A hire firm that rents inspection equipment to drainage contractors and water companies needs a tethered, steerable pipe inspection camera crawler for large sewers. Customers drop it, drag it over rubble and return it uncleaned, so worn parts must be replaceable on a workbench. Two people carry it and lower it level from one lifting point. The operator must change the camera's height from the surface, light the wall and look at it all round. The sealed powered body must also come out of the large-pipe running gear, with no sealed room opened, to serve in smaller pipes.

The firm keeps its cable drums. Their tether is 8 mm thick, with eight cores and an aramid braid; it carries 110 V DC, RS-485 data and balanced video. The drum gives power only while a low-voltage pilot loop is closed. An unplugged connector must be dead.

The maker has a general machine shop and an assembly room. It buys in castings, mouldings, sheet work, heat treatment, coatings, circuit boards and drive components.

| Need | Target or limit |
|---|---|
| Volume | 150 a year |
| Access opening, crawler hung level | 800 × 600 mm |
| Camera on the pipe's centreline | bores of 1000 to 1200 mm |
| Clearance over debris on a flat floor | at least 80 mm |
| Mass without tether | at most 45 kg |
| Speed | at least 0.2 m/s |
| Tether pull on level wet concrete | at least 150 N; must also turn on the spot |
| Recovery by the tether | 2 kN |
| View | endless about the pipe's axis; 240° side to side; 10 × zoom |
| Powered body alone, cross-section | within 180 × 120 mm |
| Ordinary power draw | 150 W |
| Environment | IP68 (IEC 60529) at 10 m; −10 to 50 °C |
| Making cost; tooling | €14,000 each; €10,000 in all |

The designer's answer:

**What the pipe and the opening ask**

In a round pipe the tyres touch on their outer shoulders, about 249 mm from the middle and 8 mm above their flat-floor line. The centreline then lies √(500² − 249²) + 8 = 442 mm above that line in a 1000 mm bore, and 554 mm in a 1200 mm bore. The camera must cover both.

I allow 38 kg, or 373 N. Turning on the spot drags all four tyres sideways. With 0.6 grip, 408 mm wheelbase and 404 mm track, each side needs 0.6 × 373 × 0.204 / 0.404 × 0.155 = 17.5 N m. This exceeds the 150 N tether pull, which needs 11.6 N m a side.

**A small body on tall wheels**

| Choice | Options | Decision |
|---|---|---|
| Running gear | Wheels on the body's own axles | The axles are 200 mm apart; 310 mm tyres would collide |
| | A motor in each wheel | Four gearmotors and four wet cable runs; costs more |
| | **Chain legs driven by the body's axles** | Two motors; the body can leave |
| Camera lift | Telescopic mast | 442 mm is only 57 mm above the base, yet the stroke is 112 mm: several wet sliding stages |
| | Single arm | Tilts the camera as it swings |
| | **Parallelogram arms** | Camera stays level; the driven shaft needs only rotary seals |

The body carries four short axles, two a side, at 332 mm height. Four splayed legs take the drive down to wheels at 155 mm. Two side plates, two cross bars and a floor tie the legs together. A leg's foot has a radius of at most 51 mm, leaving 155 − 51 = 104 mm beneath it.

**Two motors, four driven wheels**

Each 50 W gearmotor drives a 2:1 bevel pair. A train of five equal gears in the flank links front and rear axles, and a 13:24 chain drives each wheel. The pinion has its own shaft in two needle bearings, so the gearhead carries torque only.

If one wheel takes its side's whole 30 N m peak, the chain pulls 30 / 0.0365 = 820 N. An 06B chain breaks near 9 kN. An acetal shoe takes up slack, and shims behind it follow wear.

| Axis | Needed | Available |
|---|---|---|
| Wheels, each side | 17.5 N m | 5.5 × 2 × 24/13 = 20.3, less losses: 18 rated, 30 peak |
| Lift | 5 kg allowed for head and arms × 9.81 × 0.219 m = 10.7 N m | 14 rated; struts help |
| Camera roll | about 0.2 N m, mostly seal drag (assumed) | 0.12 × 100/18, less losses: 0.55 |
| Camera swing | about 0.2 N m (assumed) | 0.12 × 42/14, less losses: 0.34 |

**A lift that survives being hoisted**

The arms are 220 mm long and swing from 12.5° to 84.5° off vertical. Camera height runs from 627 down to 433 mm. A single-start worm with a 3.4° lead angle holds the arms without a brake. Its 32-tooth bronze wheel sits in a clutch set to 25 N m, just above the drive's 22 N m peak.

If someone hoists the crawler with its arms down, the clutch slips at no more than 25 / 0.219 + 49 = 163 N (49 N is the weight of head and arms), before the wheels leave the ground. The arms rise towards their stop pins, where the lifting loop stands over the estimated centre of mass. Their lever shrinks to 48 mm on the way, so they may stick a few degrees short; the operator should raise them before hoisting.

**A camera that can be knocked**

A hollow spindle and a slip ring give endless roll; a belt swings the camera pod through 270°. Slip clutches at 0.95 and 0.5 N m protect the small gearboxes. The roll finds zero from an accelerometer, the swing from its stop. The zoom block is bought. Eight lamps in a ring light the pipe, and two lamp bars follow the lens.

**One connector for tether, nose and camera**

Tether, nose and camera share a 28 mm plug with a key, an O-ring and an M8 lock screw. At 2 kN its 5.5 mm dog sees 2000 / 23.8 = 84 MPa in shear. The tether's braid is tied round a hardened 8 mm pin, so the gland only seals.

A jumper behind the tail socket closes the drum's pilot loop, and the plug's contacts lie in 3 mm wells. Inside, the two 110 V leads have different headers, which accept no motor plug. A lead runs from the nose to the elevator. Two jacketed cables continue inside the front arms and through hollow pivots, with a seal at each end, because the arms flood.

**Materials and processes at 150 a year**

The tooling limit rules out die-cast legs and housings. Only the tether boot gets a mould.

| Pieces | Material | Process and what it asks |
|---|---|---|
| Powered body | brass C360 | Milled from solid; rounded pocket corners. About three times aluminium's density helps grip |
| Legs, side plates, arms, elevator housing | aluminium 6061-T6 | Milled; bearing seats bored from open sides. Keeps mass down |
| Top cover, arm covers | stainless 316; aluminium | Laser cut, then countersunk |
| Tether coupling, elbow spigot, arm pivots | stainless 316 | Turned; cross holes milled or drilled |
| Shafts under lip seals | stainless 420 | Turned, hardened; seal tracks ground |
| Flank gears | 42CrMo4 | Hobbed, hardened; bores ground |
| Tether boot | NBR | Compression moulded round a core |
| Camera fork and pod | aluminium 6061-T6 | Turned, then milled |

Tyres, chains, sprockets, motors, worm wheel, bearings, gas struts and seals are bought. NBR seals suit the temperature range.

**Assembly and bench repair**

The body is filled through its top, flanks and ends; its top closes last. Each leg is a closed unit on five screws, reached from the inner face of its side plate, and a wheel comes off with one. The elevator slides back on the top cover to plug into the nose, then takes four screws and the plug's lock screw.

To free the powered body, unplug the tether, remove the elevator, undo four thumb screws and one side's four cross-bar screws, and draw that side plate away with its legs. Every sealed room stays shut. Only the grease-packed couplings between axles and legs open, and they are repacked on refitting.

**Check against the brief**

| Target | Verdict |
|---|---|
| 150 a year | To be confirmed: the processes suit this volume, but capacity is not checked |
| 800 × 600 opening | Met: 718 × 521 mm with the camera raised; level hang to be tested |
| Centreline, 1000 to 1200 bore | Met: 442 and 554 lie within 433 to 627 mm |
| 80 mm clearance | Met: 104 mm |
| 45 kg | To be weighed: the budget was 33 kg, the parts add up to about 38. That is 19 kg for each of two carriers; where they grip it has to be worked out, as the model has no handles |
| 0.2 m/s | Met by rating: 15 rpm gives 0.24 m/s |
| 150 N pull | Drive gives 2 × 18 / 0.155 = 232 N; the needed grip of 0.40 is to be tested |
| Turning | To be tested: 17.5 of the rated 18 N m at 0.6 grip; higher grip uses peak torque |
| 2 kN recovery | Lock screw calculated; whole path to be tested |
| View | Met: endless roll, 270° swing, 10 × zoom |
| Body 180 × 120 | Met: 151 × 94 mm; its wheels for smaller pipes are not part of this design |
| 150 W | To be tested: motors 100 W, ring 11 W, camera 18 W, plus losses. These have to be worked out: 21 W is left for them |
| Dead connector | Tether: by design, with the drum's pilot loop; to be tested. How long the tractor board's 100 µF capacitor keeps the open tail socket live must also be worked out. Nose and camera: missed, their sockets keep 36 V or 12 V while the tether is live, so they are unplugged with the power off. Before release the tractor and elevator boards must each feed the next socket only while its plug is in, to be tested dry and wet; how to tell a plug from dirty water has to be worked out |
| IP68, 10 m; temperature | To be tested. The top cover sees about 0.7 × 0.1 × 74² / 3² = 43 MPa |
| Drops and dragging | Not shown: the firm must name a drop height, for which legs, arms and camera are then worked out and tested |
| Cost and tooling | Not costed, which must be done against both limits before release; served by two drive motors, bought running parts and one mould |

Weak spots still open:

- The air-filled tyres displace about 20 litres together. A submerged crawler loses over half its weight and most of its grip. The firm must be asked whether it has to drive under water; if so, it needs tyres that let water in, as the 7 kg left for ballast would make up for only about a third of their lift.
- Hoisting puts about 1 kN on the two 5 mm stop pins together. If one takes it all, bending reaches 1000 × 4 / 12.3 = 325 MPa, too much for annealed 316. They are therefore hardened dowels of stainless 420, whose strength of about 1400 MPa is over four times that. Their short holes in the aluminium bearing plates are then the weaker part, so a proof test is still needed before release: the crawler hoisted by its loop with an overload, arms against their stops, and neither hole widened.
- Brass, stainless and aluminium meet in dirty water. The flank covers need regular checks for corrosion and, before release, a sealing coat on both their bare aluminium and the brass body, as the steel screws connect the two metals.
- After a clutch slip the lift and swing must find their stops again.

The model does not yet have two changes needed before release: its tractor and elevator boards still feed the next socket with no plug in, and its flank covers and brass body have no coat.

design.py (build123d, millimetres) builds the pieces and their assembly, and ends with product, the parts list, where each made piece names the folder of its shop programs. Its other words: bodies: what moves as one, the first standing still; joins: how the copies of a body hold; joints: a tree, each at 0 in the pose drawn; stops: copies that meet at the end of a range; loops: pins that close a linkage; couples: gears, screws, belts and cables; rolls: how it runs on the floor; cables: drawn only; order: each copy with the way it comes from, and how far; show: about six seconds of the product at work; along: threaded on before the wire is fixed; yearly: how many are made in a year; spec: the ratings, loads, sizes and flows of such a product; drives: what moves each axis; tools: tool points with their payload. Part 1 of 6:

FILE: design.py
"""Steerable pipe inspection crawler on its large-pipe cradle, with powered elevator, light ring and pan-tilt-zoom camera.

It looks along -y; +x is its left side. Pieces that lie on a flank are drawn flat, with their z pointing outward.
"""
import math
from functools import cache

from build123d import *


# ---------------------------------------------------------------- axes
WHEEL_X, WHEEL_Y, WHEEL_Z = 202, 204, 155
AXLE_Y, AXLE_Z = 100, 332
LIFT_Y, LIFT_Z = 118, 442  # driven shaft of the rear arms
FRONT_DY, FRONT_DZ = -83, -37  # from a rear pivot to its front pivot
ARM_LENGTH, ARM_LEAN, LIFT_TRAVEL = 220, 12.5, 72
SWING_TRAVEL = 135

# ---------------------------------------------------------------- tractor, from the middle between its axles
BODY_R, BODY_FRONT, BODY_REAR, BODY_TOP, BODY_BOTTOM = 62, -146, 152, 40, -42
NOSE_R, NOSE_CONE = 48, 24
FLANK_X, GEAR_FLOOR_X = 50, 41
BAY_HALF, BAY_FRONT, BAY_REAR, BAY_FLOOR, BAY_CORNER = 34, -92, 77, -36, 8.5
TUNNEL_HALF, BELLY_POCKETS = 27.5, [(-116, 36), (111.5, 57)]  # middle, length
BELLY_GROOVE_X, BELLY_GROOVE_W, BELLY_GROOVE_L, BELLY_GROOVE_H = 40.5, 7, 236, 8  # lightening
NOTCH_X, NOTCH_L = 47.5, 132  # in each shoulder, over the flank cover
COVER_W, COVER_FRONT, COVER_REAR, COVER_T = 94, -110, 84, 3
COVER_TAIL_W, COVER_TAIL = 57, 96  # the elevator stands on it, and slides forward on it to unplug
COVER_SCREWS = [(x, y) for x in (-42, 42) for y in (-100, -12, 76)]
END_SCREWS = [(s * x, y) for s in (-1, 1) for x, y in ((24, 35), (43, 0), (24, -35))]
END_T, END_BEVEL, SOCKET_RISE, END_BOSS, PORT_AT = 5, (8, 2.5), 10, 25, (18, -20)
# One connector for tether, nose and camera. Its key enters first, its O-ring lies on the dry side of key and lock, and the lock screw's dog takes a pull of 3 kN.
SPIGOT_D, PLUG_L, INSERT_D, INSERT_L, LOCK_DEPTH, NOSE_LOCK_ANGLE = 28, 26, 16, 7, 12, 35
PLUG_NOSE_D, PLUG_NOSE_L, PLUG_SEAL_AT, SOCKET_BOSS_D, SOCKET_L, WIRE_WAY = 22, 7, 3.5, 26, 35, 9
DOG_D, DOG_L, DOG_FLOOR, KEY_W, KEY_TIP, KEY_SEAT = 5.5, 4, 10.5, 4.2, 11.8, 19.8  # floor, tip and seat from the axis
PEG_R, PEG_D, PEG_L = 6.8, 2, 2  # clocks each insert to its key
CONTACTS, CONTACT_WELL = (10, 8, 22.5), 3  # circle, count, start; the plug's pads lie at the floor of wells, out of a finger's reach
TAIL_ROOM_D, TAIL_ROOM_L = 13, 6  # behind each insert, for its solder joints and their potting
SPUR_M, SPUR_Z, SPUR_W, SPUR_X = 2, 25, 7, 42.5
SPUR_PITCH = SPUR_M * SPUR_Z
IDLERS = [-SPUR_PITCH, 0, SPUR_PITCH]
GEAR_ROOM_R, WAIST_R = 28, 10.5
FLANK_T, FLANK_R, FLANK_BOSS_D, FLANK_BOSS_L = 7, 34, 34, 17.5
FLANK_TAB = (112, 100, 2)  # foot, top, height
FLANK_SCREWS = [(x * SPUR_PITCH, y) for x in (-1.5, -0.5, 0.5, 1.5) for y in (-28, 28)]
BEVEL_M, BEVEL_PINION_Z, BEVEL_GEAR_Z, BEVEL_FACE = 1.5, 15, 30, 8
BEVEL_FROM, BEVEL_TO, BEVEL_HUB_D, BEVEL_KEY_L = 14, 35, 20, 20  # the gear's hub, from its circlip to the inner bearing
PINION_BACK, PINION_BORE, PINION_FLAT, PINION_SHAFT_D, PINION_WASHER_T = 24.5, 10, 4.3, 12, 1.5
NEEDLES_AT, NEEDLE_SEAT = (26.3, 38.5), 15.97  # from the cone's apex; R6, as a drawn cup wants it in aluminium
MOTOR_X, MOTOR_D, MOTOR_L, MOTOR_FACE_Y, MOTOR_PCD = 17, 32, 110, -49, 26
BULKHEAD_T, SADDLE_T, SADDLE_Y, DECK_Z, FOOT_T = 25, 8, 28, 20, 5
BULKHEAD_SCREWS, SADDLE_SCREWS = [(0, -80), (0, -69), (0, -55)], [(-12, 65), (12, 65)]
HEAT_PAD, SADDLE_RELIEF, SADDLE_WAY_Z = (44, 22, 0.4), 48, -20
CONVERTER, CONVERTER_Y, CONVERTER_HOLES = (58, 61, 13), -10, (48.26, 50.8)  # half brick on its thermal foil, its rows of pins outside the motors' lowest lines
CONVERTER_PINS = [(-1, -17.78, 1), (-1, -7.62, 1), (-1, 7.62, 1), (-1, 17.78, 1), (1, -17.78, 2), (1, -7.62, 1), (1, 0, 1), (1, 7.62, 1), (1, 17.78, 2)]  # row, place, diameter; half-brick standard
CONVERTER_PLUG_Y = 4  # mouth of the header on the converter's board
BRAKE, BRAKE_AT, BRAKE_SCREW, BRAKE_PLUG = (16, 21, 5), (25, 55.5), (25, 50.5), (23, -11)  # TO-247 resistor on the hull's floor, and its plug on the tractor board
MAIN_BOARD = (64, 126, -11)  # width, length, middle
MAIN_BOARD_SCREWS = [(x, y) for x in (-28, 28) for y in (MOTOR_FACE_Y - BULKHEAD_T / 2, SADDLE_Y + SADDLE_T / 2)]
REAR_PLUGS = (-22.5, -7.5, 6.5, 22.5)  # right motor, tether, converter, left motor
MICRO_FIT_PEG_D, MICRO_FIT_PEG_Y = 3, 47.32  # Molex Micro-Fit headers of the motors, with one peg each
NANO_FIT_PEG_D, NANO_FIT_PEG_Y, NANO_FIT_PITCH, NANO_FIT_COLUMNS = 1.7, 48.7, 2.5, (3, 6)  # Molex Nano-Fit headers of tether and converter, with a peg before each outer column
MICRO_FIT_PEGS = [(x, MICRO_FIT_PEG_Y) for x in REAR_PLUGS[::3]]
NANO_FIT_PEGS = [(x + s * (columns - 1) * NANO_FIT_PITCH / 2, NANO_FIT_PEG_Y) for x, columns in zip(REAR_PLUGS[1:3], NANO_FIT_COLUMNS) for s in (-1, 1)]
AXLE_D, AXLE_END_X, TANG_W, TANG_L = 12, 75.3, 7, 8
CLIP_GROOVE_D, CLIP_GROOVE_W, CLIP_T, CLIP_LAND = 11.5, 1.1, 1, 1.4  # DIN 471, on 12 mm axles and pins
SONDE, SONDE_Y, SONDE_LEAD_Y, SONDE_SUNK = (16, 50, 10), 2, 23.5, 1  # it stands out of the belly into the window of the cradle floor
COUPLING_D, COUPLING_L, COUPLING_FLATS, SLEEVE_L, BOOT_L, TETHER_D = 50, 48, 46, 43, 80, 8
COUPLING_BORE, SLEEVE_BORE, SLEEVE_END, SLEEVE_SEAL_AT, ANCHOR_AT = 35, 42, SLEEVE_L + 12, 12, 19
ELBOW_Y, ELBOW_D, ELBOW_BELOW, ELBOW_ABOVE, ELBOW_CAP_H, ELBOW_ARM = -200, 32, 16, 28, 20, 50
ELBOW_SCREWS = [(x, y) for x in (-8.6, 8.6) for y in (-8.6, 8.6)]
LEAD_D, LEAD_RISE, LEAD_BEND_R, LEAD_SOCKET = 10, 12, 30, 10

# ---------------------------------------------------------------- cradle and wheels
SIDE_X, SIDE_T, SIDE_TOP, SIDE_BOTTOM, SIDE_HALF = 58, 12, 35, -52, 147
KNOBS = [(-48, 24), (48, 24)]
KNOB_BOSS_D, KNOB_WALL = 16, 4  # each clamp screw draws the side plate against a boss of the flank cover
FLOOR_T, FLOOR_HALF = 9.5, 118
BAR_Y, BAR_W, BAR_T = 83, 42, 18
BAR_SCREWS = [(s * (SIDE_X + SIDE_T / 2), y) for s in (-1, 1) for y in (-11, 11)]
FLOOR_SCREWS = [(-35, 0), (35, 0)]
LEG_X, LEG_T, LEG_COVER_T = SIDE_X + SIDE_T, 34, 3
LEG_PILOT_L = 2.2  # it shares the side plate's bore with the flank cover's boss
LEG_LENGTH = math.hypot(WHEEL_Y - AXLE_Y, AXLE_Z - WHEEL_Z)
LEG_SPLAY = math.degrees(math.atan2(WHEEL_Y - AXLE_Y, AXLE_Z - WHEEL_Z))
LEG_TOP_R, LEG_FOOT_HALF, LEG_FOOT_R = 31, 46.5, 51
CASE_TOP_R, CASE_FOOT_R, CASE_FLOOR, CASE_BOSS, COVER_PAD = 25, 41.5, 2.5, 15.5, 3.5
LEG_SCREWS = [(u, s * v) for s in (-1, 1) for u, v in ((-16, 23), (44, 31.4), (105, 36.2), (166, 41), (227, 42.5))]
LEG_MOUNTS = [(u, v) for u in (-10, 40) for v in (-22, 22)] + [(51, 0)]
CHAIN_PITCH, CHAIN_LINKS, CHAIN_ROLLER, CHAIN_H, CHAIN_W, CHAIN_Z = 9.525, 62, 6.35, 8.26, 13.5, 23  # ISO 606 06B-1
SMALL_TEETH, LARGE_TEETH, SPROCKET_FROM, SMALL_HUB_TO, LARGE_HUB_TO = 13, 24, 18.5, 30.5, 38.5
INPUT_FROM, INPUT_KEY_AT, INPUT_KEY_L, LARGE_KEY_AT, LARGE_KEY_L = -LEG_PILOT_L, 25.4, 10, 28.5, 18
INPUT_FLOAT, WHEEL_FLOAT = 0.7, 1.4  # room of the wave washers that take up the lengths' scatter on each shaft
SHOE_R, SHOE_L, SHOE_DEPTH, SHOE_H, SHOE_SCREWS = 60, 44, 16.2, 12, [(-12, 8), (12, 8)]
HUB_D, HUB_TO = 44, 80
HUB_FROM, HUB_FLANGE_D, HUB_FLANGE_T, HUB_PCD, HUB_SEAL_Z, HUB_BEARING_Z = 26.2, 62, 4.3, 54, 34, 61.5
RIM_RECESSES = [(17, 38, 8), (17, 48, 10.5), (17, 64, 15.5)]  # from radius, to radius, floor
RIM_COLLAR_D, RIM_COLLAR_H = 52, 3  # it reaches over the hub and throws grit off before the seal
RIM_X, RIM_BORE, RIM_SEAT, RIM_FLANGE, RIM_FLOOR, RIM_L = 151, 146, 152.4, 163, 19, 93.5  # 6 inch bead seat
BEAD_RING_Z, BEAD_RING_T, BEAD_RING_BORE, BEAD_RING_D, BEAD_PCD = 7, 5, 104, 166, 140
TYRE_R, LUGS, LUG_L, LUG_H = WHEEL_Z, 32, 21, 4
STUB_D = 16  # wheel seat

# ---------------------------------------------------------------- elevator, from the top of its base
BASE_T = 10
BASE_Z = AXLE_Z + BODY_TOP + COVER_T + BASE_T
BASE_FRONT, BASE_STEP, BASE_REAR, BASE_HALF, BASE_WIDE = -112, 62, 152, 22, 29
BASE_SCREWS = [(-13, -104), (13, -104), (-24.5, 90.5), (24.5, 90.5)]
BASE_BEVEL = (10, 4)  # under its rear end
HOOD_HALF, HOOD_FRONT, HOOD_REAR, HOOD_H, HOOD_KNEE, HOOD_BROW = 20, -37, 155, 90, 54, -1
ROOM_HALF, ROOM_FRONT, ROOM_REAR, PAD_H, PAD_SEAL_H = 14.5, -31.5, 145, 6, 3.5
ROOFS = [(ROOM_FRONT, 52), (-25, 60), (2, HOOD_H - 5)]  # from, height
HOOD_PAD, HOOD_PAD_AT, HOOD_PAD_T = (55, 36), (51.5, 53), 1.5
HOOD_SCREWS = [(s * 17.25, y) for s in (-1, 1) for y in (-15, 55, 125)]
PURGE_PORTS, PURGE_SEAT, VALVE_AT, GLAND_H, GLAND_SEAT = [(-14, -12), (14, -12)], 73, (-16, 62), 19, HOOD_FRONT + 0.5
SHAFT_H, PIVOT_Y, PIVOT_H = LIFT_Z - BASE_Z, LIFT_Y + FRONT_DY, LIFT_Z + FRONT_DZ - BASE_Z
PLATE_W, PLATE_H, PLATE_T = 46, 54, 6
PLATE_SCREWS = [(x, y) for x in (-18, 18) for y in (-22, 22)]
WORM_M, WORM_WHEEL_Z, WORM_PD, WORM_WHEEL_W = 1.5, 32, 25, 12
WORM_LEAD, WORM_DROP = math.pi * WORM_M, (WORM_PD + WORM_M * WORM_WHEEL_Z) / 2
WORM_BORE, WORM_HUB_D, WORM_FROM, WORM_PIN_AT, WORM_THREAD, WORM_BEVEL = 10, 21, 11, 14, (17, 36), 2.5  # from the cage's front
# The wheel is gripped between the flange of its hub and a keyed plate, by a disc spring set to slip at 25 N m.
CLUTCH_D, CLUTCH_BARREL_D, CLUTCH_FLATS, CLUTCH_FROM, CLUTCH_PLATE_T = 45, 22, 20, -10.5, 2
DISC_T, DISC_H, CLUTCH_NUT_T = 2.5, 2.9, 3  # the disc is 3.5 high when free, and presses with 6500 N
CAGE_Y, CAGE_L, CAGE_HALF, CAGE_WALL, KEEL_W, KEEL_T, LIFT_PLATE_T = 92, 47, 13.5, 7, 22, 8, 4
CAGE_SCREWS = [(x, y) for x in (-6, 6) for y in (104, 127)]
LIFT_PLATE_SCREWS = [(x, y) for x in (-11, 11) for y in (-11.6, 11.6)]
LIFT_MOTOR_D, LIFT_MOTOR_L, LIFT_MOTOR_PCD, LIFT_MOTOR_TANG = 26, 95, 21, 4  # gearhead 40, motor 45, encoder 10
LIFT_GEAR_M, LIFT_GEAR_Z, LIFT_GEAR_W, LIFT_GEAR_AT, LIFT_LEG_L = 0.8, 30, 6, 1.3, 8  # two equal gears raise the motor over the board and the looms
LIFT_GEAR_HUB_D, LIFT_GEAR_HUB_L = 12, 1.1
LIFT_MOTOR_RISE, CAGE_TOP = LIFT_GEAR_M * LIFT_GEAR_Z, 14.2
LIFT_BOARD, LIFT_BOARD_H = (26, 84, 16), 9  # width, length, middle
LIFT_BOARD_SCREWS, LIFT_BOARD_POSTS, POST_D = [(-9, -22), (9, 54)], [(10, -24.3), (11.5, -4), (10.5, 25), (-10, 56)], 2.5  # the posts take the push on its plugs
LIFT_MOTOR_PLUG, CAMERA_PLUG, RING_PLUG = (-9, -4), (8.8, 14.5), (-9, 50)
LIFT_SHAFT_D, LIFT_TANG_W, LIFT_TANG_L = 15, 8, 4.3
ARM_OUT, REAR_ARM_IN, FRONT_ARM_IN, ARM_COVER_T, ARM_R, ARM_HUB_R = 37, 28, 25, 2, 13.5, 19
HUB_CAP_D, HUB_CAP_T, HUB_CAP_PCD = 42, 9, 22
PIN_D, BUSH_D, COLLAR_D, ARM_SCREW_R = 12, 14, 24, 10.3
FRONT_BUSH_L, REAR_BUSH_L, EYE_RECESS, CHANNEL_H, PIN_OUT = 4, 5, 17, 5, 6  # a retaining ring lies in the recess over each bush
ARM_DOG_D, ARM_DOG_L = 3.5, 2.5  # a dog-point screw in each rear arm's hub enters the lift shaft
REAR_BRACE_AT, FRONT_BRACE_AT, BRACE_T, PIVOT_CAP_FROM = 192, 85.5, 7, 186
STOP_R, STOP_D, STOP_L = 22, 5, 12  # a pin in each bearing plate runs in an arc of its rear arm
STRUT_X, STRUT_Y, STRUT_H, STUD_RISE, BRACKET_H, BRACKET_SCREW_H = 46.5, 77, 13, 9, 25, 21
BRACKET_SCREWS = [(24.5, STRUT_Y - 5), (24.5, STRUT_Y + 5)]

# ---------------------------------------------------------------- head; the carrier from its rear pivot
TOP_Y = LIFT_Y - ARM_LENGTH * math.sin(math.radians(ARM_LEAN))
TOP_Z = LIFT_Z + ARM_LENGTH * math.cos(math.radians(ARM_LEAN))
CARRIER_HALF, CARRIER_TOP, CARRIER_BOTTOM, CARRIER_FRONT, CAMERA_DROP = 17, 19, -57, -126, 30
LID_FROM, LID_TO, LID_W, LID_T, TONGUE_W, TONGUE_H = -106, -12, 24, 7, 16, 11
LID_SCREWS, LID_SCREW_Z = (-21, -74), 13
LOOP_Y, LOOP_SPAN, LOOP_ROD, LOOP_H = -60, 45, 6, 47
MOUNT_SCREWS = [(x, y) for x in (-11.5, 11.5) for y in (-21, 21)]
MOUNT_D, MOUNT_L, MOUNT_NOSE_D, MOUNT_NOSE_L = 60, 18.5, 36, 6.5
MOUNT_BACK, MOUNT_CUP_L = -20, 8  # the socket's joints are potted in a cup, which a wire seal shuts
RING_D, RING_T, RING_WEB, LAMP_PCD, LAMPS, LAMP_CONE_D, LAMP_LIP_D = 132, 18, 6, 100, 8, 24.4, 18
LENS_D, LENS_NOSE_D, LENS_TO = 21, 18.6, 14
RING_ROOM_IN, RING_ROOM_OUT, RING_ROOM_H, RING_BACK_T = 76, 125, 7, 3
NECK_D, NECK_L, NECK_CAP_T = 70, 49, 4
NECK_ROOM, NECK_FLOOR, CAP_FLOOR, NECK_POCKET_D, NECK_POCKET_L, WEAR_RING_L = 64, 14.5, 3.5, 16, 32.5, 5.5
NECK_SCREWS = [(27 * math.cos(math.radians(a)), 27 * math.sin(math.radians(a))) for a in (30, 150, 270)]
ROLL_M, ROLL_GEAR_Z, ROLL_PINION_Z, ROLL_GEAR_AT = 0.4, 100, 18, 8.5
ROLL_MOTOR_R = ROLL_M * (ROLL_GEAR_Z + ROLL_PINION_Z) / 2
# The roll gear is gripped between its hub's flange and two disc springs, and slips at 0.95 N m; the pod's pulley likewise at 0.5 N m. Either gearbox bears half as much again.
ROLL_GEAR_W, ROLL_HUB_D, ROLL_FLANGE_D, ROLL_DISC, ROLL_DISC_ROOM = 4, 22, 34, (22.4, 34.6, 0.5, 0.7), 1.2  # disc: bore, outside, sheet, fitted height; 1.2 when free, 115 N each
SWING_FLANGE_D, SWING_WEB, SWING_DISC, SWING_NUT_T, TRUNNION_TOP = 20, (1.3, 2.8), (10.2, 20, 0.5, 0.66), 2, 5.5  # over the cheek; the disc is 1.15 high when free, 254 N
ROLL_LEAD_ANGLE, ROLL_LEAD_SWEEP, ROLL_LEAD_W, ROLL_LEAD_DEPTH, ROLL_LEAD_R, SLACK_POCKET = 48, 36, 3.2, 2.5, 29.8, (26, 8, 25)  # way of the roll motor's lead; pocket: radius, diameter, depth
MICRO_W, MICRO_H, MICRO_L, MICRO_PCD, MICRO_PLATE_T, MICRO_PLATE_SPAN = 12, 10, 32, 9, 1.5, 22  # N20 with encoder
FORK_AT, FORK_R, FORK_NOSE_AT, FORK_NOSE_R, FORK_CHAMFER = NECK_L + 0.5, 44, 83, 52, 4
SLOT_HALF, SLOT_FROM, SLOT_ROOT, CHEEK, CHEEK_FROM, SWING_AT = 25, 17, 35.5, 32, 15, 85
SWING_STOP_R, SWING_STOP_SUNK = 21, 3.5  # a screw in the upper cheek runs in an arc of the pod
CHEEK_SCREWS = [(-20.5, 34), (20.5, 34), (-20.5, 77), (20.5, 77), (0, 108)]
SWING_MOTOR_AT, SWING_MOTOR_SUNK, SWING_POCKET_L, SMALL_PULLEY, LARGE_PULLEY, BELT_PITCH = 26.7, 4, 40, 14, 42, 2  # GT2
BELT_W, BELT_AT, BELT_TAKE_UP = 6, 0.4, 0.8  # the motor slides so far each way, and is clamped with 9 N in each strand
SPINDLE_BORE_TO, LEAD_WAY_D, LEAD_WAY_AT, LEAD_WAY_LEAN, SWING_LEAD = 15, 5, 22.5, 18, (4.5, 27.5)  # the slip ring's leads have a hole of their own, behind the motor's pocket
CHEEK_ROOM = (29, 19.5, 100, 7.6)  # width, from, to, height
CAMERA_BOARD, CAMERA_BOARD_SCREWS, BOARD_RELIEF = (26, 43, 54), [(-9.5, 43.5), (9.5, 72)], (22, 58)  # width, length, middle
POD_R, POD_HALF, POD_FRONT, POD_REAR, POD_NOSE, POD_BACK, LAMP_FACE, EAR_BACK = 49, 24.5, 40, -32, 22, 24, 17, -2
POD_ROOM, POD_ROOM_TO = 36, 33
POD_SCREWS = [(x, y) for x in (-19, 19) for y in (-19, 19)]
BEZEL_T, BEZEL_SCREWS = 5, [(x, y) for x in (-12.8, 12.8) for y in (-12, 12)]
LAMP_X, LAMP_L, LAMP_W, LAMP_T, LAMP_BEZEL_T = 31.5, 42, 11, 6, 2
LAMP_SCREWS = [(41, -7), (41, 7), (25, -21.3), (25, 21.3)]

# ---------------------------------------------------------------- standards
PITCH = {1.6: 0.35, 2: 0.4, 2.5: 0.45, 3: 0.5, 4: 0.7, 5: 0.8, 6: 1, 8: 1.25}  # ISO 261
CLEAR = {1.6: 1.8, 2: 2.4, 2.5: 2.9, 3: 3.4, 4: 4.5, 5: 5.5, 6: 6.6, 8: 9}  # ISO 273
HEAD = {2: 3.8, 2.5: 4.5, 3: 5.5, 4: 7, 5: 8.5, 6: 10, 8: 13}  # ISO 4762
HEX = {2: 1.5, 2.5: 2, 3: 2.5, 4: 3, 5: 4, 6: 5, 8: 6}
BEARINGS = {6001: (12, 28, 8), 6004: (20, 42, 12), 6700: (10, 15, 4), 6800: (10, 19, 5), 6802: (15, 24, 5), 6803: (17, 26, 5), 6804: (20, 32, 7), 6901: (12, 24, 6)}
NEEDLE_BEARING_BORE = 12  # shaft diameter, inside the needles
NEEDLE_BEARING_OD = 16  # outside diameter, once pressed in
NEEDLE_BEARING_L = 10  # width
NEEDLE_BEARING_NEEDLE = 1.5  # needle diameter
NEEDLE_BEARING_N = 22  # needles
NEEDLE_BEARING_WALL = 0.5  # cup wall
SPRING_PIN_D = 3  # nominal diameter: that of the drilled hole
SPRING_PIN_L = 20  # length
SPRING_PIN_WALL = 0.6  # wall thickness
SPRING_PIN_CHAMFER = 0.6  # length of the tapered ends
SPRING_PIN_SLOT = 0.36  # slot width, fitted
RIGHT, LEFT, FORE, AFT, DOWN, UP = (-1, 0, 0), (1, 0, 0), (0, -1, 0), (0, 1, 0), (0, 0, -1), (0, 0, 1)
SIDES = (-1, 1)
BOND = 0.04  # play of a seat that takes retaining compound or potting


# ================================================================ features
def at(x, y, z, out=UP):
    """A place on a face that looks along out."""
    return Location(Plane((x, y, z), z_dir=out))


def on(points, z, out=UP):
    return [at(x, y, z, out) for x, y in points]


def circle_of(d, count, start=0):
    return [(d / 2 * math.cos(math.radians(start + k * 360 / count)), d / 2 * math.sin(math.radians(start + k * 360 / count))) for k in range(count)]


def side(s, x, y=0, z=0):
    """A frame on the right (-1) or left (1) flank: z outward, y up."""
    return Location(Plane((s * x, y, z), x_dir=(0, s, 0), z_dir=(s, 0, 0)))


def ahead(x, y, z):
    """A frame that looks forward: z forward, y up."""
    return Location((x, y, z), (90, 0, 0))


def half_section(*points):
    """A profile through (radius, z) points, to be revolved about z."""
    with BuildSketch(Plane.XZ) as section:
        with BuildLine():
            Polyline(*points, close=True)
        make_face()
    return section.sketch


@cache
def cutter(*points):
    return Solid.revolve(half_section(*points).face(), 360, Axis.Z)


def cut(places, *points):
    with Locations(*places):
        add(cutter(*points), mode=Mode.SUBTRACT)


def drill(places, d, depth):
    cut(places, (0, 0), (d / 2, 0), (d / 2, -depth), (0, -depth - 0.18 * d))


def bore(places, d, depth, lead=0):
    """A flat-bottomed seat, with a lead-in chamfer."""
    mouth = [(d / 2 + lead, 0), (d / 2, -lead)] if lead else [(d / 2, 0)]
    cut(places, (0, 0), *mouth, (d / 2, -depth), (0, -depth))


def tap(places, m, depth, run=3):
    """A blind thread, drilled some pitches deeper."""
    core, floor = (m - PITCH[m]) / 2, depth + run * PITCH[m]
    cut(places, (0, 0), (m / 2, 0), (m / 2, -depth), (core, -depth), (core, -floor), (0, -floor - 0.36 * core))


def countersink(places, m, depth, sunk=0):
    """For ISO 10642."""
    r, top = CLEAR[m] / 2, 1.12 * m
    cut(places, (0, 0), (top, 0), *([(top, -sunk)] if sunk else []), (r, r - top - sunk), (r, -depth), (0, -depth))


def counterbore(places, m, sunk, depth):
    """For ISO 4762."""
    r, top = CLEAR[m] / 2, math.ceil(HEAD[m] * 2 + 1) / 4
    cut(places, (0, 0), (top, 0), (top, -sunk), (r, -sunk), (r, -depth), (0, -depth))


def rounded(w, h, r, x=0, y=0):
    with BuildSketch() as outline:
        with Locations((x, y)):
            RectangleRounded(w, h, r)
    return outline.sketch


def slot(length, width, rotation=0):
    with BuildSketch() as outline:
        SlotOverall(length, width, rotation=rotation)
    return outline.sketch


def arc_slot(r, sweep, width):
    """About the origin, its middle on +x."""
    with BuildSketch() as outline:
        SlotArc(Edge.make_circle(r, start_angle=-sweep / 2, end_angle=sweep / 2), width)
    return outline.sketch


def hexagon(across):
    with BuildSketch() as outline:
        RegularPolygon(across / 2, 6, major_radius=False)
    return outline.sketch


def tapered(r1, r2, length):
    """Two circles on the x axis and their tangents."""
    a = math.asin((r2 - r1) / length)
    p, q = (-r1 * math.sin(a), r1 * math.cos(a)), (length - r2 * math.sin(a), r2 * math.cos(a))
    with BuildSketch() as outline:
        with BuildLine():
            Line(p, q)
            ThreePointArc(q, (length + r2, 0), (q[0], -q[1]))
            Line((q[0], -q[1]), (p[0], -p[1]))
            ThreePointArc((p[0], -p[1]), (-r1, 0), p)
        make_face()
    return outline.sketch


def band(outline, grow, width):
    """A closed groove: outline(g) is the opening grown by g."""
    return outline(grow + width / 2) - outline(grow - width / 2)


def lead_in(part, z, size):
    """Chamfers the mouths of the pockets in the face at z, for the O-rings that pass them."""
    faces = [face for face in part.faces().filter_by(Plane.XY) if abs(face.center().Z - z) < 0.001]
    chamfer([edge for face in faces for wire in face.inner_wires() for edge in wire.edges()], size)


def keyseat(width, length, z, floor):
    """DIN 6885, on the +x side of a shaft along z."""
    extrude(Plane((floor, 0, z), x_dir=UP, z_dir=LEFT) * slot(length, width), 2 * width, mode=Mode.SUBTRACT)


def keyway(width, to):
    with Locations((to / 2, 0, 0)):
        Box(to, width, 200, mode=Mode.SUBTRACT)


def flats(across, z0, z1):
    with Locations((0, across / 2 + 10, (z0 + z1) / 2), (0, -across / 2 - 10, (z0 + z1) / 2)):
        Box(40, 20, abs(z1 - z0), mode=Mode.SUBTRACT)


def clip_groove(z):
    """In a 12 mm axle or pin, from z upward."""
    cut([at(0, 0, z)], (CLIP_GROOVE_D / 2, 0), (7, 0), (7, CLIP_GROOVE_W), (CLIP_GROOVE_D / 2, CLIP_GROOVE_W))


def two_flat_bore(d, across):
    with BuildSketch() as outline:
        Circle(d / 2)
        Rectangle(2 * d, across, mode=Mode.INTERSECT)
    return outline.sketch


def d_bore(d, flat):
    with BuildSketch() as outline:
        Circle(d / 2)
        with Locations((flat + d / 2, 0)):
            Rectangle(d, d, mode=Mode.SUBTRACT)
    return outline.sketch


def gear_outline(module, teeth, backlash, helix=0, shrink=lambda r, a: (r, a), count=None):
    """Involute teeth of 20 degrees, one of them on +x."""
    slant = math.cos(math.radians(helix))
    pitch, pressure = module * teeth / slant / 2, math.atan(math.tan(math.radians(20)) / slant)
    base, tip, root = pitch * math.cos(pressure), pitch + module, pitch - 1.25 * module
    involute = lambda a: math.tan(a) - a
    half = lambda r: math.pi / 2 / teeth - backlash / 2 / pitch + involute(pressure) - involute(math.acos(min(base / r, 1)))
    start = max(base, root + 0.3 * module)
    flank = [(root, half(start) + 0.2 * module / root), (start, half(start)), ((start + tip) / 2, half((start + tip) / 2)), (tip, half(tip))]
    count = count or teeth

    def point(k, r, a):
        r, a = shrink(r, a)
        return Vector(r, 0).rotate(Axis.Z, math.degrees(a) + k * 360 / count)

    edges = []
    for k in range(count):
        rise, fall = [point(k, r, -a) for r, a in flank], [point(k, r, a) for r, a in flank[::-1]]
        edges += [Edge.make_line(*rise[:2]), Edge.make_three_point_arc(*rise[1:]), Edge.make_line(rise[3], fall[0]), Edge.make_three_point_arc(*fall[:3]), Edge.make_line(*fall[2:]), Edge.make_line(fall[3], point(k + 1, flank[0][0], -flank[0][1]))]
    return Face(Wire(edges))


# ================================================================ standard parts
def hex_socket(z, across, depth):
    extrude(Plane.XY.offset(z) * hexagon(across), -depth, mode=Mode.SUBTRACT)


@cache
def make_cap_screw(m, length):
    r = HEAD[m] / 2
    with BuildPart() as screw:
        revolve(half_section((0, -length), (0.38 * m, -length), (m / 2, 0.12 * m - length), (m / 2, 0), (r, 0), (r, 0.9 * m), (r - 0.1 * m, m), (0, m)), Axis.Z)
        hex_socket(m, HEX[m], 0.55 * m)
    return screw.part


@cache
def make_flat_screw(m, length):
    with BuildPart() as screw:
        revolve(half_section((0, -length), (0.4 * m, -length), (m / 2, 0.1 * m - length), (m / 2, -0.62 * m), (1.12 * m, 0), (0, 0)), Axis.Z)
        hex_socket(0, 0.63 * m, 0.44 * m)
    return screw.part


@cache
def make_set_screw(m, length):
    with BuildPart() as screw:
        revolve(half_section((0, -length), (0.38 * m, -length), (m / 2, 0.12 * m - length), (m / 2, 0), (0, 0)), Axis.Z)
        hex_socket(0, m / 2, min(0.78 * m, length / 2))
    return screw.part


@cache
def make_dog_screw(m, dog_d, dog_l):
    """ISO 4028, 12 long."""
    with BuildPart() as screw:
        revolve(half_section((0, -12), (dog_d / 2 - 0.3, -12), (dog_d / 2, -11.7), (dog_d / 2, dog_l - 12), (0.4 * m, dog_l - 12), (m / 2, dog_l - 12 + 0.1 * m), (m / 2, 0), (0, 0)), Axis.Z)
        hex_socket(0, m / 2, 0.6 * m)
    return screw.part


@cache
def make_tube(bore_d, outside, length):
    with BuildPart() as tube:
        Cylinder(outside / 2, length, align=(Align.CENTER, Align.CENTER, Align.MIN))
        Hole(bore_d / 2)
    return tube.part


def make_inner_ring(number):
    d, outside, width = BEARINGS[number]
    return make_tube(d, d + 0.32 * (outside - d), width)


def make_outer_ring(number):
    d, outside, width = BEARINGS[number]
    return make_tube(d + 0.32 * (outside - d) + 0.4, outside, width)


def make_needle_bearing_cup():
    with BuildPart() as cup:
        Cylinder(NEEDLE_BEARING_OD / 2, NEEDLE_BEARING_L)
        fillet(cup.edges().filter_by(GeomType.CIRCLE), 0.8 * NEEDLE_BEARING_WALL)  # drawn and rolled over
        Cylinder(NEEDLE_BEARING_OD / 2 - NEEDLE_BEARING_WALL, NEEDLE_BEARING_L - 2 * NEEDLE_BEARING_WALL, mode=Mode.SUBTRACT)
        Cylinder(NEEDLE_BEARING_BORE / 2 + 0.2 * NEEDLE_BEARING_NEEDLE, NEEDLE_BEARING_L, mode=Mode.SUBTRACT)  # the lips keep the cage in
    return Pos(0, 0, NEEDLE_BEARING_L / 2) * cup.part


def make_needle_bearing_needles():
    middle, room = (NEEDLE_BEARING_BORE + NEEDLE_BEARING_NEEDLE) / 2, NEEDLE_BEARING_L - 2 * NEEDLE_BEARING_WALL
    with BuildPart() as needles:
        Cylinder(middle + 0.25 * NEEDLE_BEARING_NEEDLE, room - 0.2)  # the cage
        Cylinder(middle - 0.2 * NEEDLE_BEARING_NEEDLE, room, mode=Mode.SUBTRACT)
        with PolarLocations(middle, NEEDLE_BEARING_N):
            Cylinder(NEEDLE_BEARING_NEEDLE / 2 - 0.01, room - 0.4 * NEEDLE_BEARING_NEEDLE - 0.6)
    return Pos(0, 0, NEEDLE_BEARING_L / 2) * needles.part


@cache
def make_lip_seal(d, outside, width):
    """Its sprung lip looks along +z; its rim has the press allowance of DIN 3760."""
    r, h = d / 2, (outside + 0.2 - d) / 2
    lip = [(0.25, 0), (1, 0), (1, 1), (0.75, 1), (0.75, 0.3), (0.4, 0.3), (0.45, 0.9), (0.25, 0.9), (0, 0.75), (0, 0.65), (0.2, 0.3), (0, 0.15), (0, 0.05)]
    with BuildPart() as seal:
        revolve(half_section(*[(r + a * h, b * width) for a, b in lip]), Axis.Z)
    return seal.part


@cache
def make_o_ring(bore_d, cord):
    with BuildPart() as ring:
        Torus((bore_d + cord) / 2, cord / 2)
    return ring.part


@cache
def make_laid_o_ring(outline, grow, cord):
    """An O-ring as it lies in its groove."""
    path = outline(grow).face().outer_wire()
    with BuildPart() as ring:
        with BuildSketch(Plane(path @ 0, x_dir=UP, z_dir=path % 0)):
            Circle(cord / 2)
        sweep(path=path)
    return ring.part


@cache
def make_key(width, length, ends):
    with BuildPart() as key:
        with BuildSketch(Plane((0, 0, 0), x_dir=UP, z_dir=LEFT)):
            ends(length, width)
        extrude(amount=width)
    return key.part


@cache
def make_wire_seal():
    with BuildPart() as seal:
        revolve(half_section((1.5, 0), (2.6, 0), (3, 0.4), (3, 1), (2.4, 1.5), (3, 2), (3, 2.6), (2.6, 3), (1.5, 3)), Axis.Z)
    return seal.part


@cache
def make_dowel(d, length):
    with BuildPart() as pin:
        revolve(half_section((0, 0), (0.4 * d, 0), (d / 2, 0.1 * d), (d / 2, length - 0.1 * d), (0.4 * d, length), (0, length)), Axis.Z)
    return pin.part


@cache
def make_circlip():
    """DIN 471, 12 x 1."""
    inner, lug, back, gap, wide, hole = CLIP_GROOVE_D / 2, 3.3, 1.8, 3.3, 3.4, 1.7
    across = (gap + wide) / 2
    down = math.sqrt((inner + lug - hole) ** 2 - across ** 2)
    with BuildPart() as ring:
        with BuildSketch():
            with Locations((0, 0.2 * back)):
                Circle(inner + 0.8 * back)
            with Locations((-across, -0.6 * inner), (across, -0.6 * inner)):
                Rectangle(wide, inner + lug, align=(Align.CENTER, Align.MAX))
            Circle(inner + lug, mode=Mode.INTERSECT)
            Circle(inner, mode=Mode.SUBTRACT)
            Rectangle(gap, inner + 2 * lug, align=(Align.CENTER, Align.MAX), mode=Mode.SUBTRACT)
            with Locations((-across, -down), (across, -down)):
                Circle(hole / 2, mode=Mode.SUBTRACT)
        extrude(amount=CLIP_T)
    return ring.part


@cache
def make_inverted_ring():
    with BuildPart() as ring:  # without the notches for the pliers
        add(make_tube(CLIP_GROOVE_D, 15.7, CLIP_T))
        Box(2, 20, 4, align=(Align.CENTER, Align.MAX, Align.CENTER), mode=Mode.SUBTRACT)
    return ring.part


@cache
def make_wave_washer(bore_d, outside, sheet, high):
    turns, wave = [math.radians(10 * k) for k in range(36)], (high - sheet) / 2
    rim = lambda r: Edge.make_spline([(r * math.cos(a), r * math.sin(a), wave + wave * math.cos(3 * a)) for a in turns], periodic=True)
    with BuildPart() as washer:
        extrude(Face.make_surface_from_curves(rim(bore_d / 2), rim(outside / 2)), amount=sheet, dir=UP)
    return washer.part


@cache
def make_disc_spring(bore_d, outside, sheet, high):
    """As it is fitted, its rim on z = 0."""
    inner, outer = bore_d / 2, outside / 2
    with BuildPart() as disc:
        revolve(half_section((outer - 0.5, 0), (outer, 0), (outer, sheet), (inner + 0.5, high), (inner, high), (inner, high - sheet)), Axis.Z)
    return disc.part


def make_spring_pin_pin():
    with BuildPart() as pin:
        with Locations((0, 0, -SPRING_PIN_L / 2)):
            Cylinder(SPRING_PIN_D / 2, SPRING_PIN_L)
            chamfer(pin.edges().filter_by(GeomType.CIRCLE), SPRING_PIN_CHAMFER, 0.5 * SPRING_PIN_WALL)
            Cylinder(SPRING_PIN_D / 2 - SPRING_PIN_WALL, SPRING_PIN_L, mode=Mode.SUBTRACT)
        with Locations((0, -SPRING_PIN_D / 2, -SPRING_PIN_L / 2)):
            Box(SPRING_PIN_SLOT, SPRING_PIN_D, SPRING_PIN_L, mode=Mode.SUBTRACT)
    return pin.part


@cache
def make_thin_nut(m, across, height):
    flat, corner, edge = across / 2, 0.59 * across, min(0.7, height / 4)
    with BuildPart() as nut:
        extrude(hexagon(across), height)
        revolve(half_section((m / 2, 0), (flat, 0), (corner, edge), (corner, height - edge), (flat, height), (m / 2, height)), Axis.Z, mode=Mode.INTERSECT)
    return nut.part


@cache
def make_gearmotor(d, length, head, boss_d, boss_h, shaft_d, pcd, holes, m, start):
    """Gearhead, motor and encoder behind z = 0."""
    r, encoder = d / 2, max(4, length / 10)
    with BuildPart() as motor:
        revolve(half_section((shaft_d / 2 + 0.03, boss_h), (boss_d / 2, boss_h), (boss_d / 2, 0), (r, 0), (r, -head), (r - 0.3, -head), (r - 0.3, encoder - length), (r - 1.5, encoder - length), (r - 1.5, -length), (0, -length), (0, -4.1), (shaft_d / 2 + 0.03, -4.1)), Axis.Z)
        bore(on(circle_of(pcd, holes, start), 0), m, 2 * m)
    return motor.part


@cache
def make_motor_shaft(d, length, flat_from, tang=0):
    with BuildPart() as shaft:
        revolve(half_section((0, -4), (d / 2, -4), (d / 2, length - 0.3), (d / 2 - 0.3, length), (0, length)), Axis.Z)
        if tang:
            flats(tang, flat_from, length)
        else:
            with Locations((d - 0.5, 0, flat_from)):
                Box(d, d, length, align=(Align.CENTER, Align.CENTER, Align.MIN), mode=Mode.SUBTRACT)
    return shaft.part


def insert_body():
    """Round insert, its face at z = 0, with a solder tail behind each contact."""
    Cylinder((INSERT_D - BOND) / 2, INSERT_L, align=(Align.CENTER, Align.CENTER, Align.MAX))
    with Locations(*on(circle_of(*CONTACTS), -INSERT_L)):
        Cylinder(0.6, 3, align=(Align.CENTER, Align.CENTER, Align.MAX))
    with Locations((PEG_R, 0, -INSERT_L)):
        Cylinder(PEG_D / 2 - 0.05, PEG_L - 0.5, align=(Align.CENTER, Align.CENTER, Align.MAX))


@cache
def make_plug_insert():
    with BuildPart() as insert:
        insert_body()
        bore(on(circle_of(*CONTACTS), 0), 2.4, CONTACT_WELL)
    return insert.part


@cache
def make_socket_insert():
    """Its sprung pins as they stand when plugged, pushed in by 1."""
    with BuildPart() as insert:
        insert_body()
        with Locations(*circle_of(*CONTACTS)):
            Cylinder(0.75, CONTACT_WELL, align=(Align.CENTER, Align.CENTER, Align.MIN))
    return insert.part


# ================================================================ connector: the socket's mouth at z = 0, its lock on +y, its key on -y
LOCK, KEY = at(0, 0, -LOCK_DEPTH, AFT), at(0, 0, -LOCK_DEPTH, FORE)
PLUG_PEG, SOCKET_PEG = at(PEG_R, 0, INSERT_L - PLUG_L, DOWN), at(PEG_R, 0, -PLUG_L - INSERT_L)


def socket(mouth, tail_room):
    r, nose, outside = SPIGOT_D / 2, PLUG_NOSE_D / 2, MOUNT_D / 2
    step, floor, seat = PLUG_NOSE_L - PLUG_L - 0.1, -PLUG_L - 0.5, -PLUG_L - INSERT_L
    cut([mouth], (0, 0), (r + 1, 0), (r, -1), (r, step), (nose + 0.7, step), (nose, step - 0.7), (nose, floor), (INSERT_D / 2, floor), (INSERT_D / 2, seat), (0, seat))
    bore([mouth], TAIL_ROOM_D, tail_room - seat)
    drill([mouth * SOCKET_PEG], PEG_D, PEG_L)
    for place, m, seat_d, seat_r in ((LOCK, 8, 9, 23), (KEY, 4, 7.5, KEY_SEAT)):
        bore([mouth * place * Pos(0, 0, outside)], m, outside - r + 1)
        bore([mouth * place * Pos(0, 0, outside)], seat_d, outside - seat_r)


def plug_outline():
    """(radius, z) from the floor of the room behind the insert round the tip, up to the plug's full diameter."""
    r, nose, groove = SPIGOT_D / 2 - 0.03, PLUG_NOSE_D / 2 - 0.03, PLUG_SEAL_AT
    points = [(WIRE_WAY / 2, INSERT_L + TAIL_ROOM_L), (TAIL_ROOM_D / 2, INSERT_L + TAIL_ROOM_L), (TAIL_ROOM_D / 2, INSERT_L), (INSERT_D / 2, INSERT_L), (INSERT_D / 2, 0), (nose - 0.6, 0), (nose, 0.6), (nose, groove - 1), (nose - 1.1, groove - 1), (nose - 1.1, groove + 1), (nose, groove + 1),
              (nose, PLUG_NOSE_L), (r - 0.6, PLUG_NOSE_L), (r, PLUG_NOSE_L + 0.6)]
    return [(a, z - PLUG_L) for a, z in points]


def plug_features():
    """The hole for the lock screw's dog, the key's slot, and the hole for the insert's peg."""
    bore([LOCK * Pos(0, 0, SPIGOT_D / 2)], DOG_D + 0.1, SPIGOT_D / 2 - DOG_FLOOR)
    extrude(Plane((0, 0.3 - KEY_TIP, -LOCK_DEPTH - 4), x_dir=UP, z_dir=FORE) * slot(14, KEY_W), 5, mode=Mode.SUBTRACT)
    drill([PLUG_PEG], PEG_D, PEG_L)


# ================================================================ tractor
def bay_outline(grow):
    return rounded(2 * (BAY_HALF + grow), BAY_REAR - BAY_FRONT + 2 * grow, BAY_CORNER + grow, 0, (BAY_FRONT + BAY_REAR) / 2)


def tunnel_outline(grow):
    return rounded(2 * (BAY_HALF + grow), 2 * (TUNNEL_HALF + grow), BAY_CORNER + 3.5 + grow)


def gear_room_outline(grow):
    with BuildSketch() as outline:
        with Locations(*[(x, 0) for x in (-AXLE_Y, *IDLERS, AXLE_Y)]):
            Circle(GEAR_ROOM_R + grow)
        fillet([v for v in outline.vertices() if abs(v.Y) > 1], WAIST_R - grow)
    return outline.sketch


BODY_ENDS = [ahead(0, BODY_FRONT, 0), Location(Plane((0, BODY_REAR, 0), x_dir=RIGHT, z_dir=AFT))]
CONVERTER_SCREWS = [(s * CONVERTER_HOLES[0] / 2, CONVERTER_Y + t * CONVERTER_HOLES[1] / 2) for s in SIDES for t in SIDES]
CONVERTER_PADS = [(row * CONVERTER_HOLES[0] / 2, CONVERTER_Y + y, d) for row, y, d in CONVERTER_PINS]
FLOOR_TAPS = BULKHEAD_SCREWS + SADDLE_SCREWS + CONVERTER_SCREWS + [BRAKE_SCREW]

@cache
def make_tractor_body():
    with BuildPart() as body:
        with BuildSketch():
            Polygon((0, BODY_FRONT), (NOSE_R, BODY_FRONT), (BODY_R, BODY_FRONT + NOSE_CONE), (BODY_R, BODY_REAR - NOSE_CONE), (NOSE_R, BODY_REAR), (0, BODY_REAR), align=None)
        revolve(axis=Axis.Y)
        with Locations((0, 0, (BODY_TOP + BODY_BOTTOM) / 2)):
            Box(2 * FLANK_X, 400, BODY_TOP - BODY_BOTTOM, mode=Mode.INTERSECT)
        extrude(Pos(0, 0, BODY_TOP) * bay_outline(0), BAY_FLOOR - BODY_TOP, dir=UP, mode=Mode.SUBTRACT)
        extrude(Pos(0, 0, BODY_TOP) * band(bay_outline, 2.8, 2), 1.15, dir=DOWN, mode=Mode.SUBTRACT)
        for end, depth, way in zip(BODY_ENDS, (BAY_FRONT - BODY_FRONT, BODY_REAR - BAY_REAR), (AFT, FORE)):
            extrude(end * tunnel_outline(0), depth + BAY_CORNER, dir=way, mode=Mode.SUBTRACT)
            extrude(end * band(tunnel_outline, 2.8, 2), 1.15, dir=way, mode=Mode.SUBTRACT)
            tap([end * p for p in on(END_SCREWS, 0)], 3, 6)
        for s in SIDES:
            flank, floor = side(s, FLANK_X), side(s, GEAR_FLOOR_X)
            extrude(flank * gear_room_outline(0), FLANK_X - GEAR_FLOOR_X, dir=(-s, 0, 0), mode=Mode.SUBTRACT)
            extrude(flank * band(gear_room_outline, 2.5, 2), 1.15, dir=(-s, 0, 0), mode=Mode.SUBTRACT)
            axles = [floor * Pos(y, 0) for y in (-AXLE_Y, AXLE_Y)]
            bore(axles, 24, 6, 0.3)
            bore(axles, 20, 7.5)
            bore([floor * Pos(y, 0) for y in IDLERS], 10, 7.5, 0.3)
            tap([flank * p for p in on(FLANK_SCREWS, 0)], 4, 7)
        for y, length in BELLY_POCKETS:
            extrude(Pos(0, 0, BODY_BOTTOM) * rounded(2 * BAY_HALF, length, 8.5, 0, y), -TUNNEL_HALF - 3.5 - BODY_BOTTOM, dir=UP, mode=Mode.SUBTRACT)
        for s in SIDES:
            extrude(Pos(s * BELLY_GROOVE_X, 0, BODY_BOTTOM) * slot(BELLY_GROOVE_L, BELLY_GROOVE_W, 90), BELLY_GROOVE_H, dir=UP, mode=Mode.SUBTRACT)
            extrude(Pos(0, 0, FLANK_R) * rounded(20, NOTCH_L, 8.5, s * (NOTCH_X + 10)), BODY_TOP - FLANK_R, dir=UP, mode=Mode.SUBTRACT)
        extrude(Pos(0, 0, BODY_BOTTOM) * rounded(SONDE[0] + 2, SONDE[1] + 2, 3.5, 0, SONDE_Y), SONDE_SUNK, dir=UP, mode=Mode.SUBTRACT)
        bore([at(0, SONDE_LEAD_Y, BAY_FLOOR)], 3, BAY_FLOOR - BODY_BOTTOM)  # for the sonde's lead, potted and shut by the coil's bed
        tap(on(COVER_SCREWS, BODY_TOP), 3, 6)
        tap(on(BASE_SCREWS, BODY_TOP), 4, 8.5)
        tap(on(FLOOR_TAPS, BAY_FLOOR), 3, 3.8, run=1.6)
    return body.part


@cache
def make_top_cover():
    with BuildPart() as cover:
        with BuildSketch() as outline:
            add(rounded(COVER_W, COVER_REAR - COVER_FRONT, 8, 0, (COVER_FRONT + COVER_REAR) / 2))
            add(rounded(COVER_TAIL_W, COVER_TAIL, 4, 0, COVER_TAIL / 2))
            fillet([v for v in outline.vertices() if abs(v.Y - COVER_REAR) < 0.01 and abs(abs(v.X) - COVER_TAIL_W / 2) < 0.01], 2)
        extrude(amount=COVER_T)
        countersink(on(COVER_SCREWS, COVER_T), 3, COVER_T)
        bore(on(BASE_SCREWS, COVER_T), CLEAR[4], COVER_T)
    return cover.part


KNOB_BOSS_L = LEG_X - KNOB_WALL - FLANK_X


@cache
def make_flank_cover():
    axles, (foot, top, high) = [(-AXLE_Y, 0), (AXLE_Y, 0)], FLANK_TAB
    with BuildPart() as cover:
        with BuildSketch() as outline:
            SlotCenterToCenter(2 * AXLE_Y, 2 * FLANK_R)
            Polygon((-foot / 2, FLANK_R), (foot / 2, FLANK_R), (top / 2, FLANK_R + high), (-top / 2, FLANK_R + high), align=None)
            fillet([v for v in outline.vertices() if abs(v.X) < AXLE_Y - 1], 8.5)
        extrude(amount=FLANK_T)
        with Locations(*KNOBS):
            Cylinder(KNOB_BOSS_D / 2, KNOB_BOSS_L, align=(Align.CENTER, Align.CENTER, Align.MIN))
        with Locations(*axles):
            Cylinder(FLANK_BOSS_D / 2 - 0.03, FLANK_BOSS_L, align=(Align.CENTER, Align.CENTER, Align.MIN))
        chamfer(cover.edges().group_by(Axis.Z)[-1], 0.5)
        bore(on(axles, 0, DOWN), 28, 8, 0.3)
        bore(on(axles, FLANK_BOSS_L), 22, 7.5, 0.5)
        bore(on(axles, 0, DOWN), 20, FLANK_BOSS_L)
        bore(on([(x, 0) for x in IDLERS], 0, DOWN), 10.03, 5, 0.3)
        countersink(on(FLANK_SCREWS, FLANK_T), 4, FLANK_T)
        tap(on(KNOBS, KNOB_BOSS_L), 8, 9.5, run=2)
    return cover.part


END_SOCKET = Location((0, SOCKET_RISE, END_BOSS), (0, 0, NOSE_LOCK_ANGLE))


@cache
def make_end_plate():
    wide, deep = END_BEVEL
    with BuildPart() as plate:
        revolve(half_section((0, 0), (NOSE_R, 0), (NOSE_R, END_T - deep), (NOSE_R - wide, END_T), (0, END_T)), Axis.Z)
        with Locations((0, (BODY_TOP + BODY_BOTTOM) / 2)):
            Box(2 * NOSE_R + 2, BODY_TOP - BODY_BOTTOM, 4 * END_T, mode=Mode.INTERSECT)
        with Locations((0, SOCKET_RISE)):
            add(cutter((0, END_T), (25, END_T), (25, 18), (24, 19), (21, 19), (21, END_BOSS - 1), (20, END_BOSS), (0, END_BOSS)))
            Cylinder(SOCKET_BOSS_D / 2, SOCKET_L - END_BOSS, align=(Align.CENTER, Align.CENTER, Align.MAX))
        socket(END_SOCKET, TAIL_ROOM_L)
        counterbore(on(END_SCREWS, END_T), 3, 2, END_T)
        bore([at(*PORT_AT, END_T)], 4, END_T)
    return plate.part


AXLE_KEY_AT, AXLE_KEY_L = 4.7, 8
BEVEL_KEY_AT, BEVEL_CLIP_AT = (BEVEL_FROM + BEVEL_TO) / 2 - GEAR_FLOOR_X, BEVEL_FROM - CLIP_GROOVE_W - GEAR_FLOOR_X


@cache
def make_axle(inner_end):
    """From the gear room's floor; the front axle reaches in to its bevel gear."""
    r, end, collar = AXLE_D / 2, AXLE_END_X - GEAR_FLOOR_X, SPUR_X - GEAR_FLOOR_X
    with BuildPart() as axle:
        revolve(half_section((0, inner_end), (r - 0.5, inner_end), (r, inner_end + 0.5), (r, 0), (7.75, 0), (7.75, collar), (r, collar), (r, end - 0.5), (r - 0.5, end), (0, end)), Axis.Z)
        keyseat(4, AXLE_KEY_L + 4, AXLE_KEY_AT, r - 2.5)
        flats(TANG_W, end - TANG_L, end)
        if inner_end < BEVEL_CLIP_AT:
            keyseat(4, BEVEL_KEY_L, BEVEL_KEY_AT, r - 2.5)
            clip_groove(BEVEL_CLIP_AT)
    return axle.part


def make_front_axle():
    return make_axle(BEVEL_CLIP_AT - CLIP_LAND)


def make_rear_axle():
    return make_axle(-6)


AXLE_KEYWAY = rounded(8, 4, 0.5, 4)  # round corners, for the quench


@cache
def make_axle_gear():
    with BuildPart() as gear:
        extrude(gear_outline(SPUR_M, SPUR_Z, 0.12), SPUR_W)
        Cylinder(8.5, SPUR_W + 0.45, align=(Align.CENTER, Align.CENTER, Align.MIN))
        bore([at(0, 0, 0, DOWN)], AXLE_D + 0.02, SPUR_W + 1, 0.3)
        extrude(AXLE_KEYWAY, SPUR_W + 1, mode=Mode.SUBTRACT)
        bore(on(circle_of(30, 6, 30), SPUR_W), 8, SPUR_W)
    return gear.part


@cache
def make_idler_gear():
    with BuildPart() as gear:
        extrude(gear_outline(SPUR_M, SPUR_Z, 0.12), SPUR_W)
        bore([at(0, 0, SPUR_W)], 14, SPUR_W, 0.3)
        bore(on(circle_of(30, 6, 30), SPUR_W), 8, SPUR_W)
    return gear.part


@cache
def make_idler_bush():
    """Pressing it in closes its bore by 0.04, which leaves 0.05 of play on the m6 pin."""
    with BuildPart() as bush:
        revolve(half_section((5.35, 0), (6.7, 0), (7.02, 0.32), (7.02, 7.68), (6.7, 8), (5.35, 8), (5.05, 7.7), (5.05, 0.3)), Axis.Z)
    return bush.part


@cache
def bevel_blank(teeth, mate, back, hub_d):
    """Straight bevel gear, its apex at the origin."""
    cone, length = math.atan2(teeth, mate), BEVEL_M * math.hypot(teeth, mate) / 2
    virtual = teeth / math.cos(cone)
    point = lambda over, scale: (scale * (length * math.sin(cone) + over * math.cos(cone)), scale * (length * math.cos(cone) - over * math.sin(cone)))
    unit = lambda r, a: (lambda p: (p[0] / p[1], a / math.cos(cone)))(point(r - BEVEL_M * virtual / 2, 1))
    outline, small = gear_outline(BEVEL_M, virtual, 0.15, shrink=unit, count=teeth), 1 - BEVEL_FACE / length
    heel, toe = point(-2.2 * BEVEL_M, 1), point(-1.6 * BEVEL_M, small)
    with BuildPart() as gear:
        revolve(half_section((0, toe[1]), toe, point(1.2 * BEVEL_M, small), point(1.2 * BEVEL_M, 1), heel, (hub_d / 2, heel[1]), (hub_d / 2, back), (0, back)), Axis.Z)
        add(Solid.make_loft([Pos(0, 0, h) * outline.outer_wire().scale(h, about=(0, 0, 0)) for h in (4, back + 1)], ruled=True), mode=Mode.INTERSECT)
    return gear.part
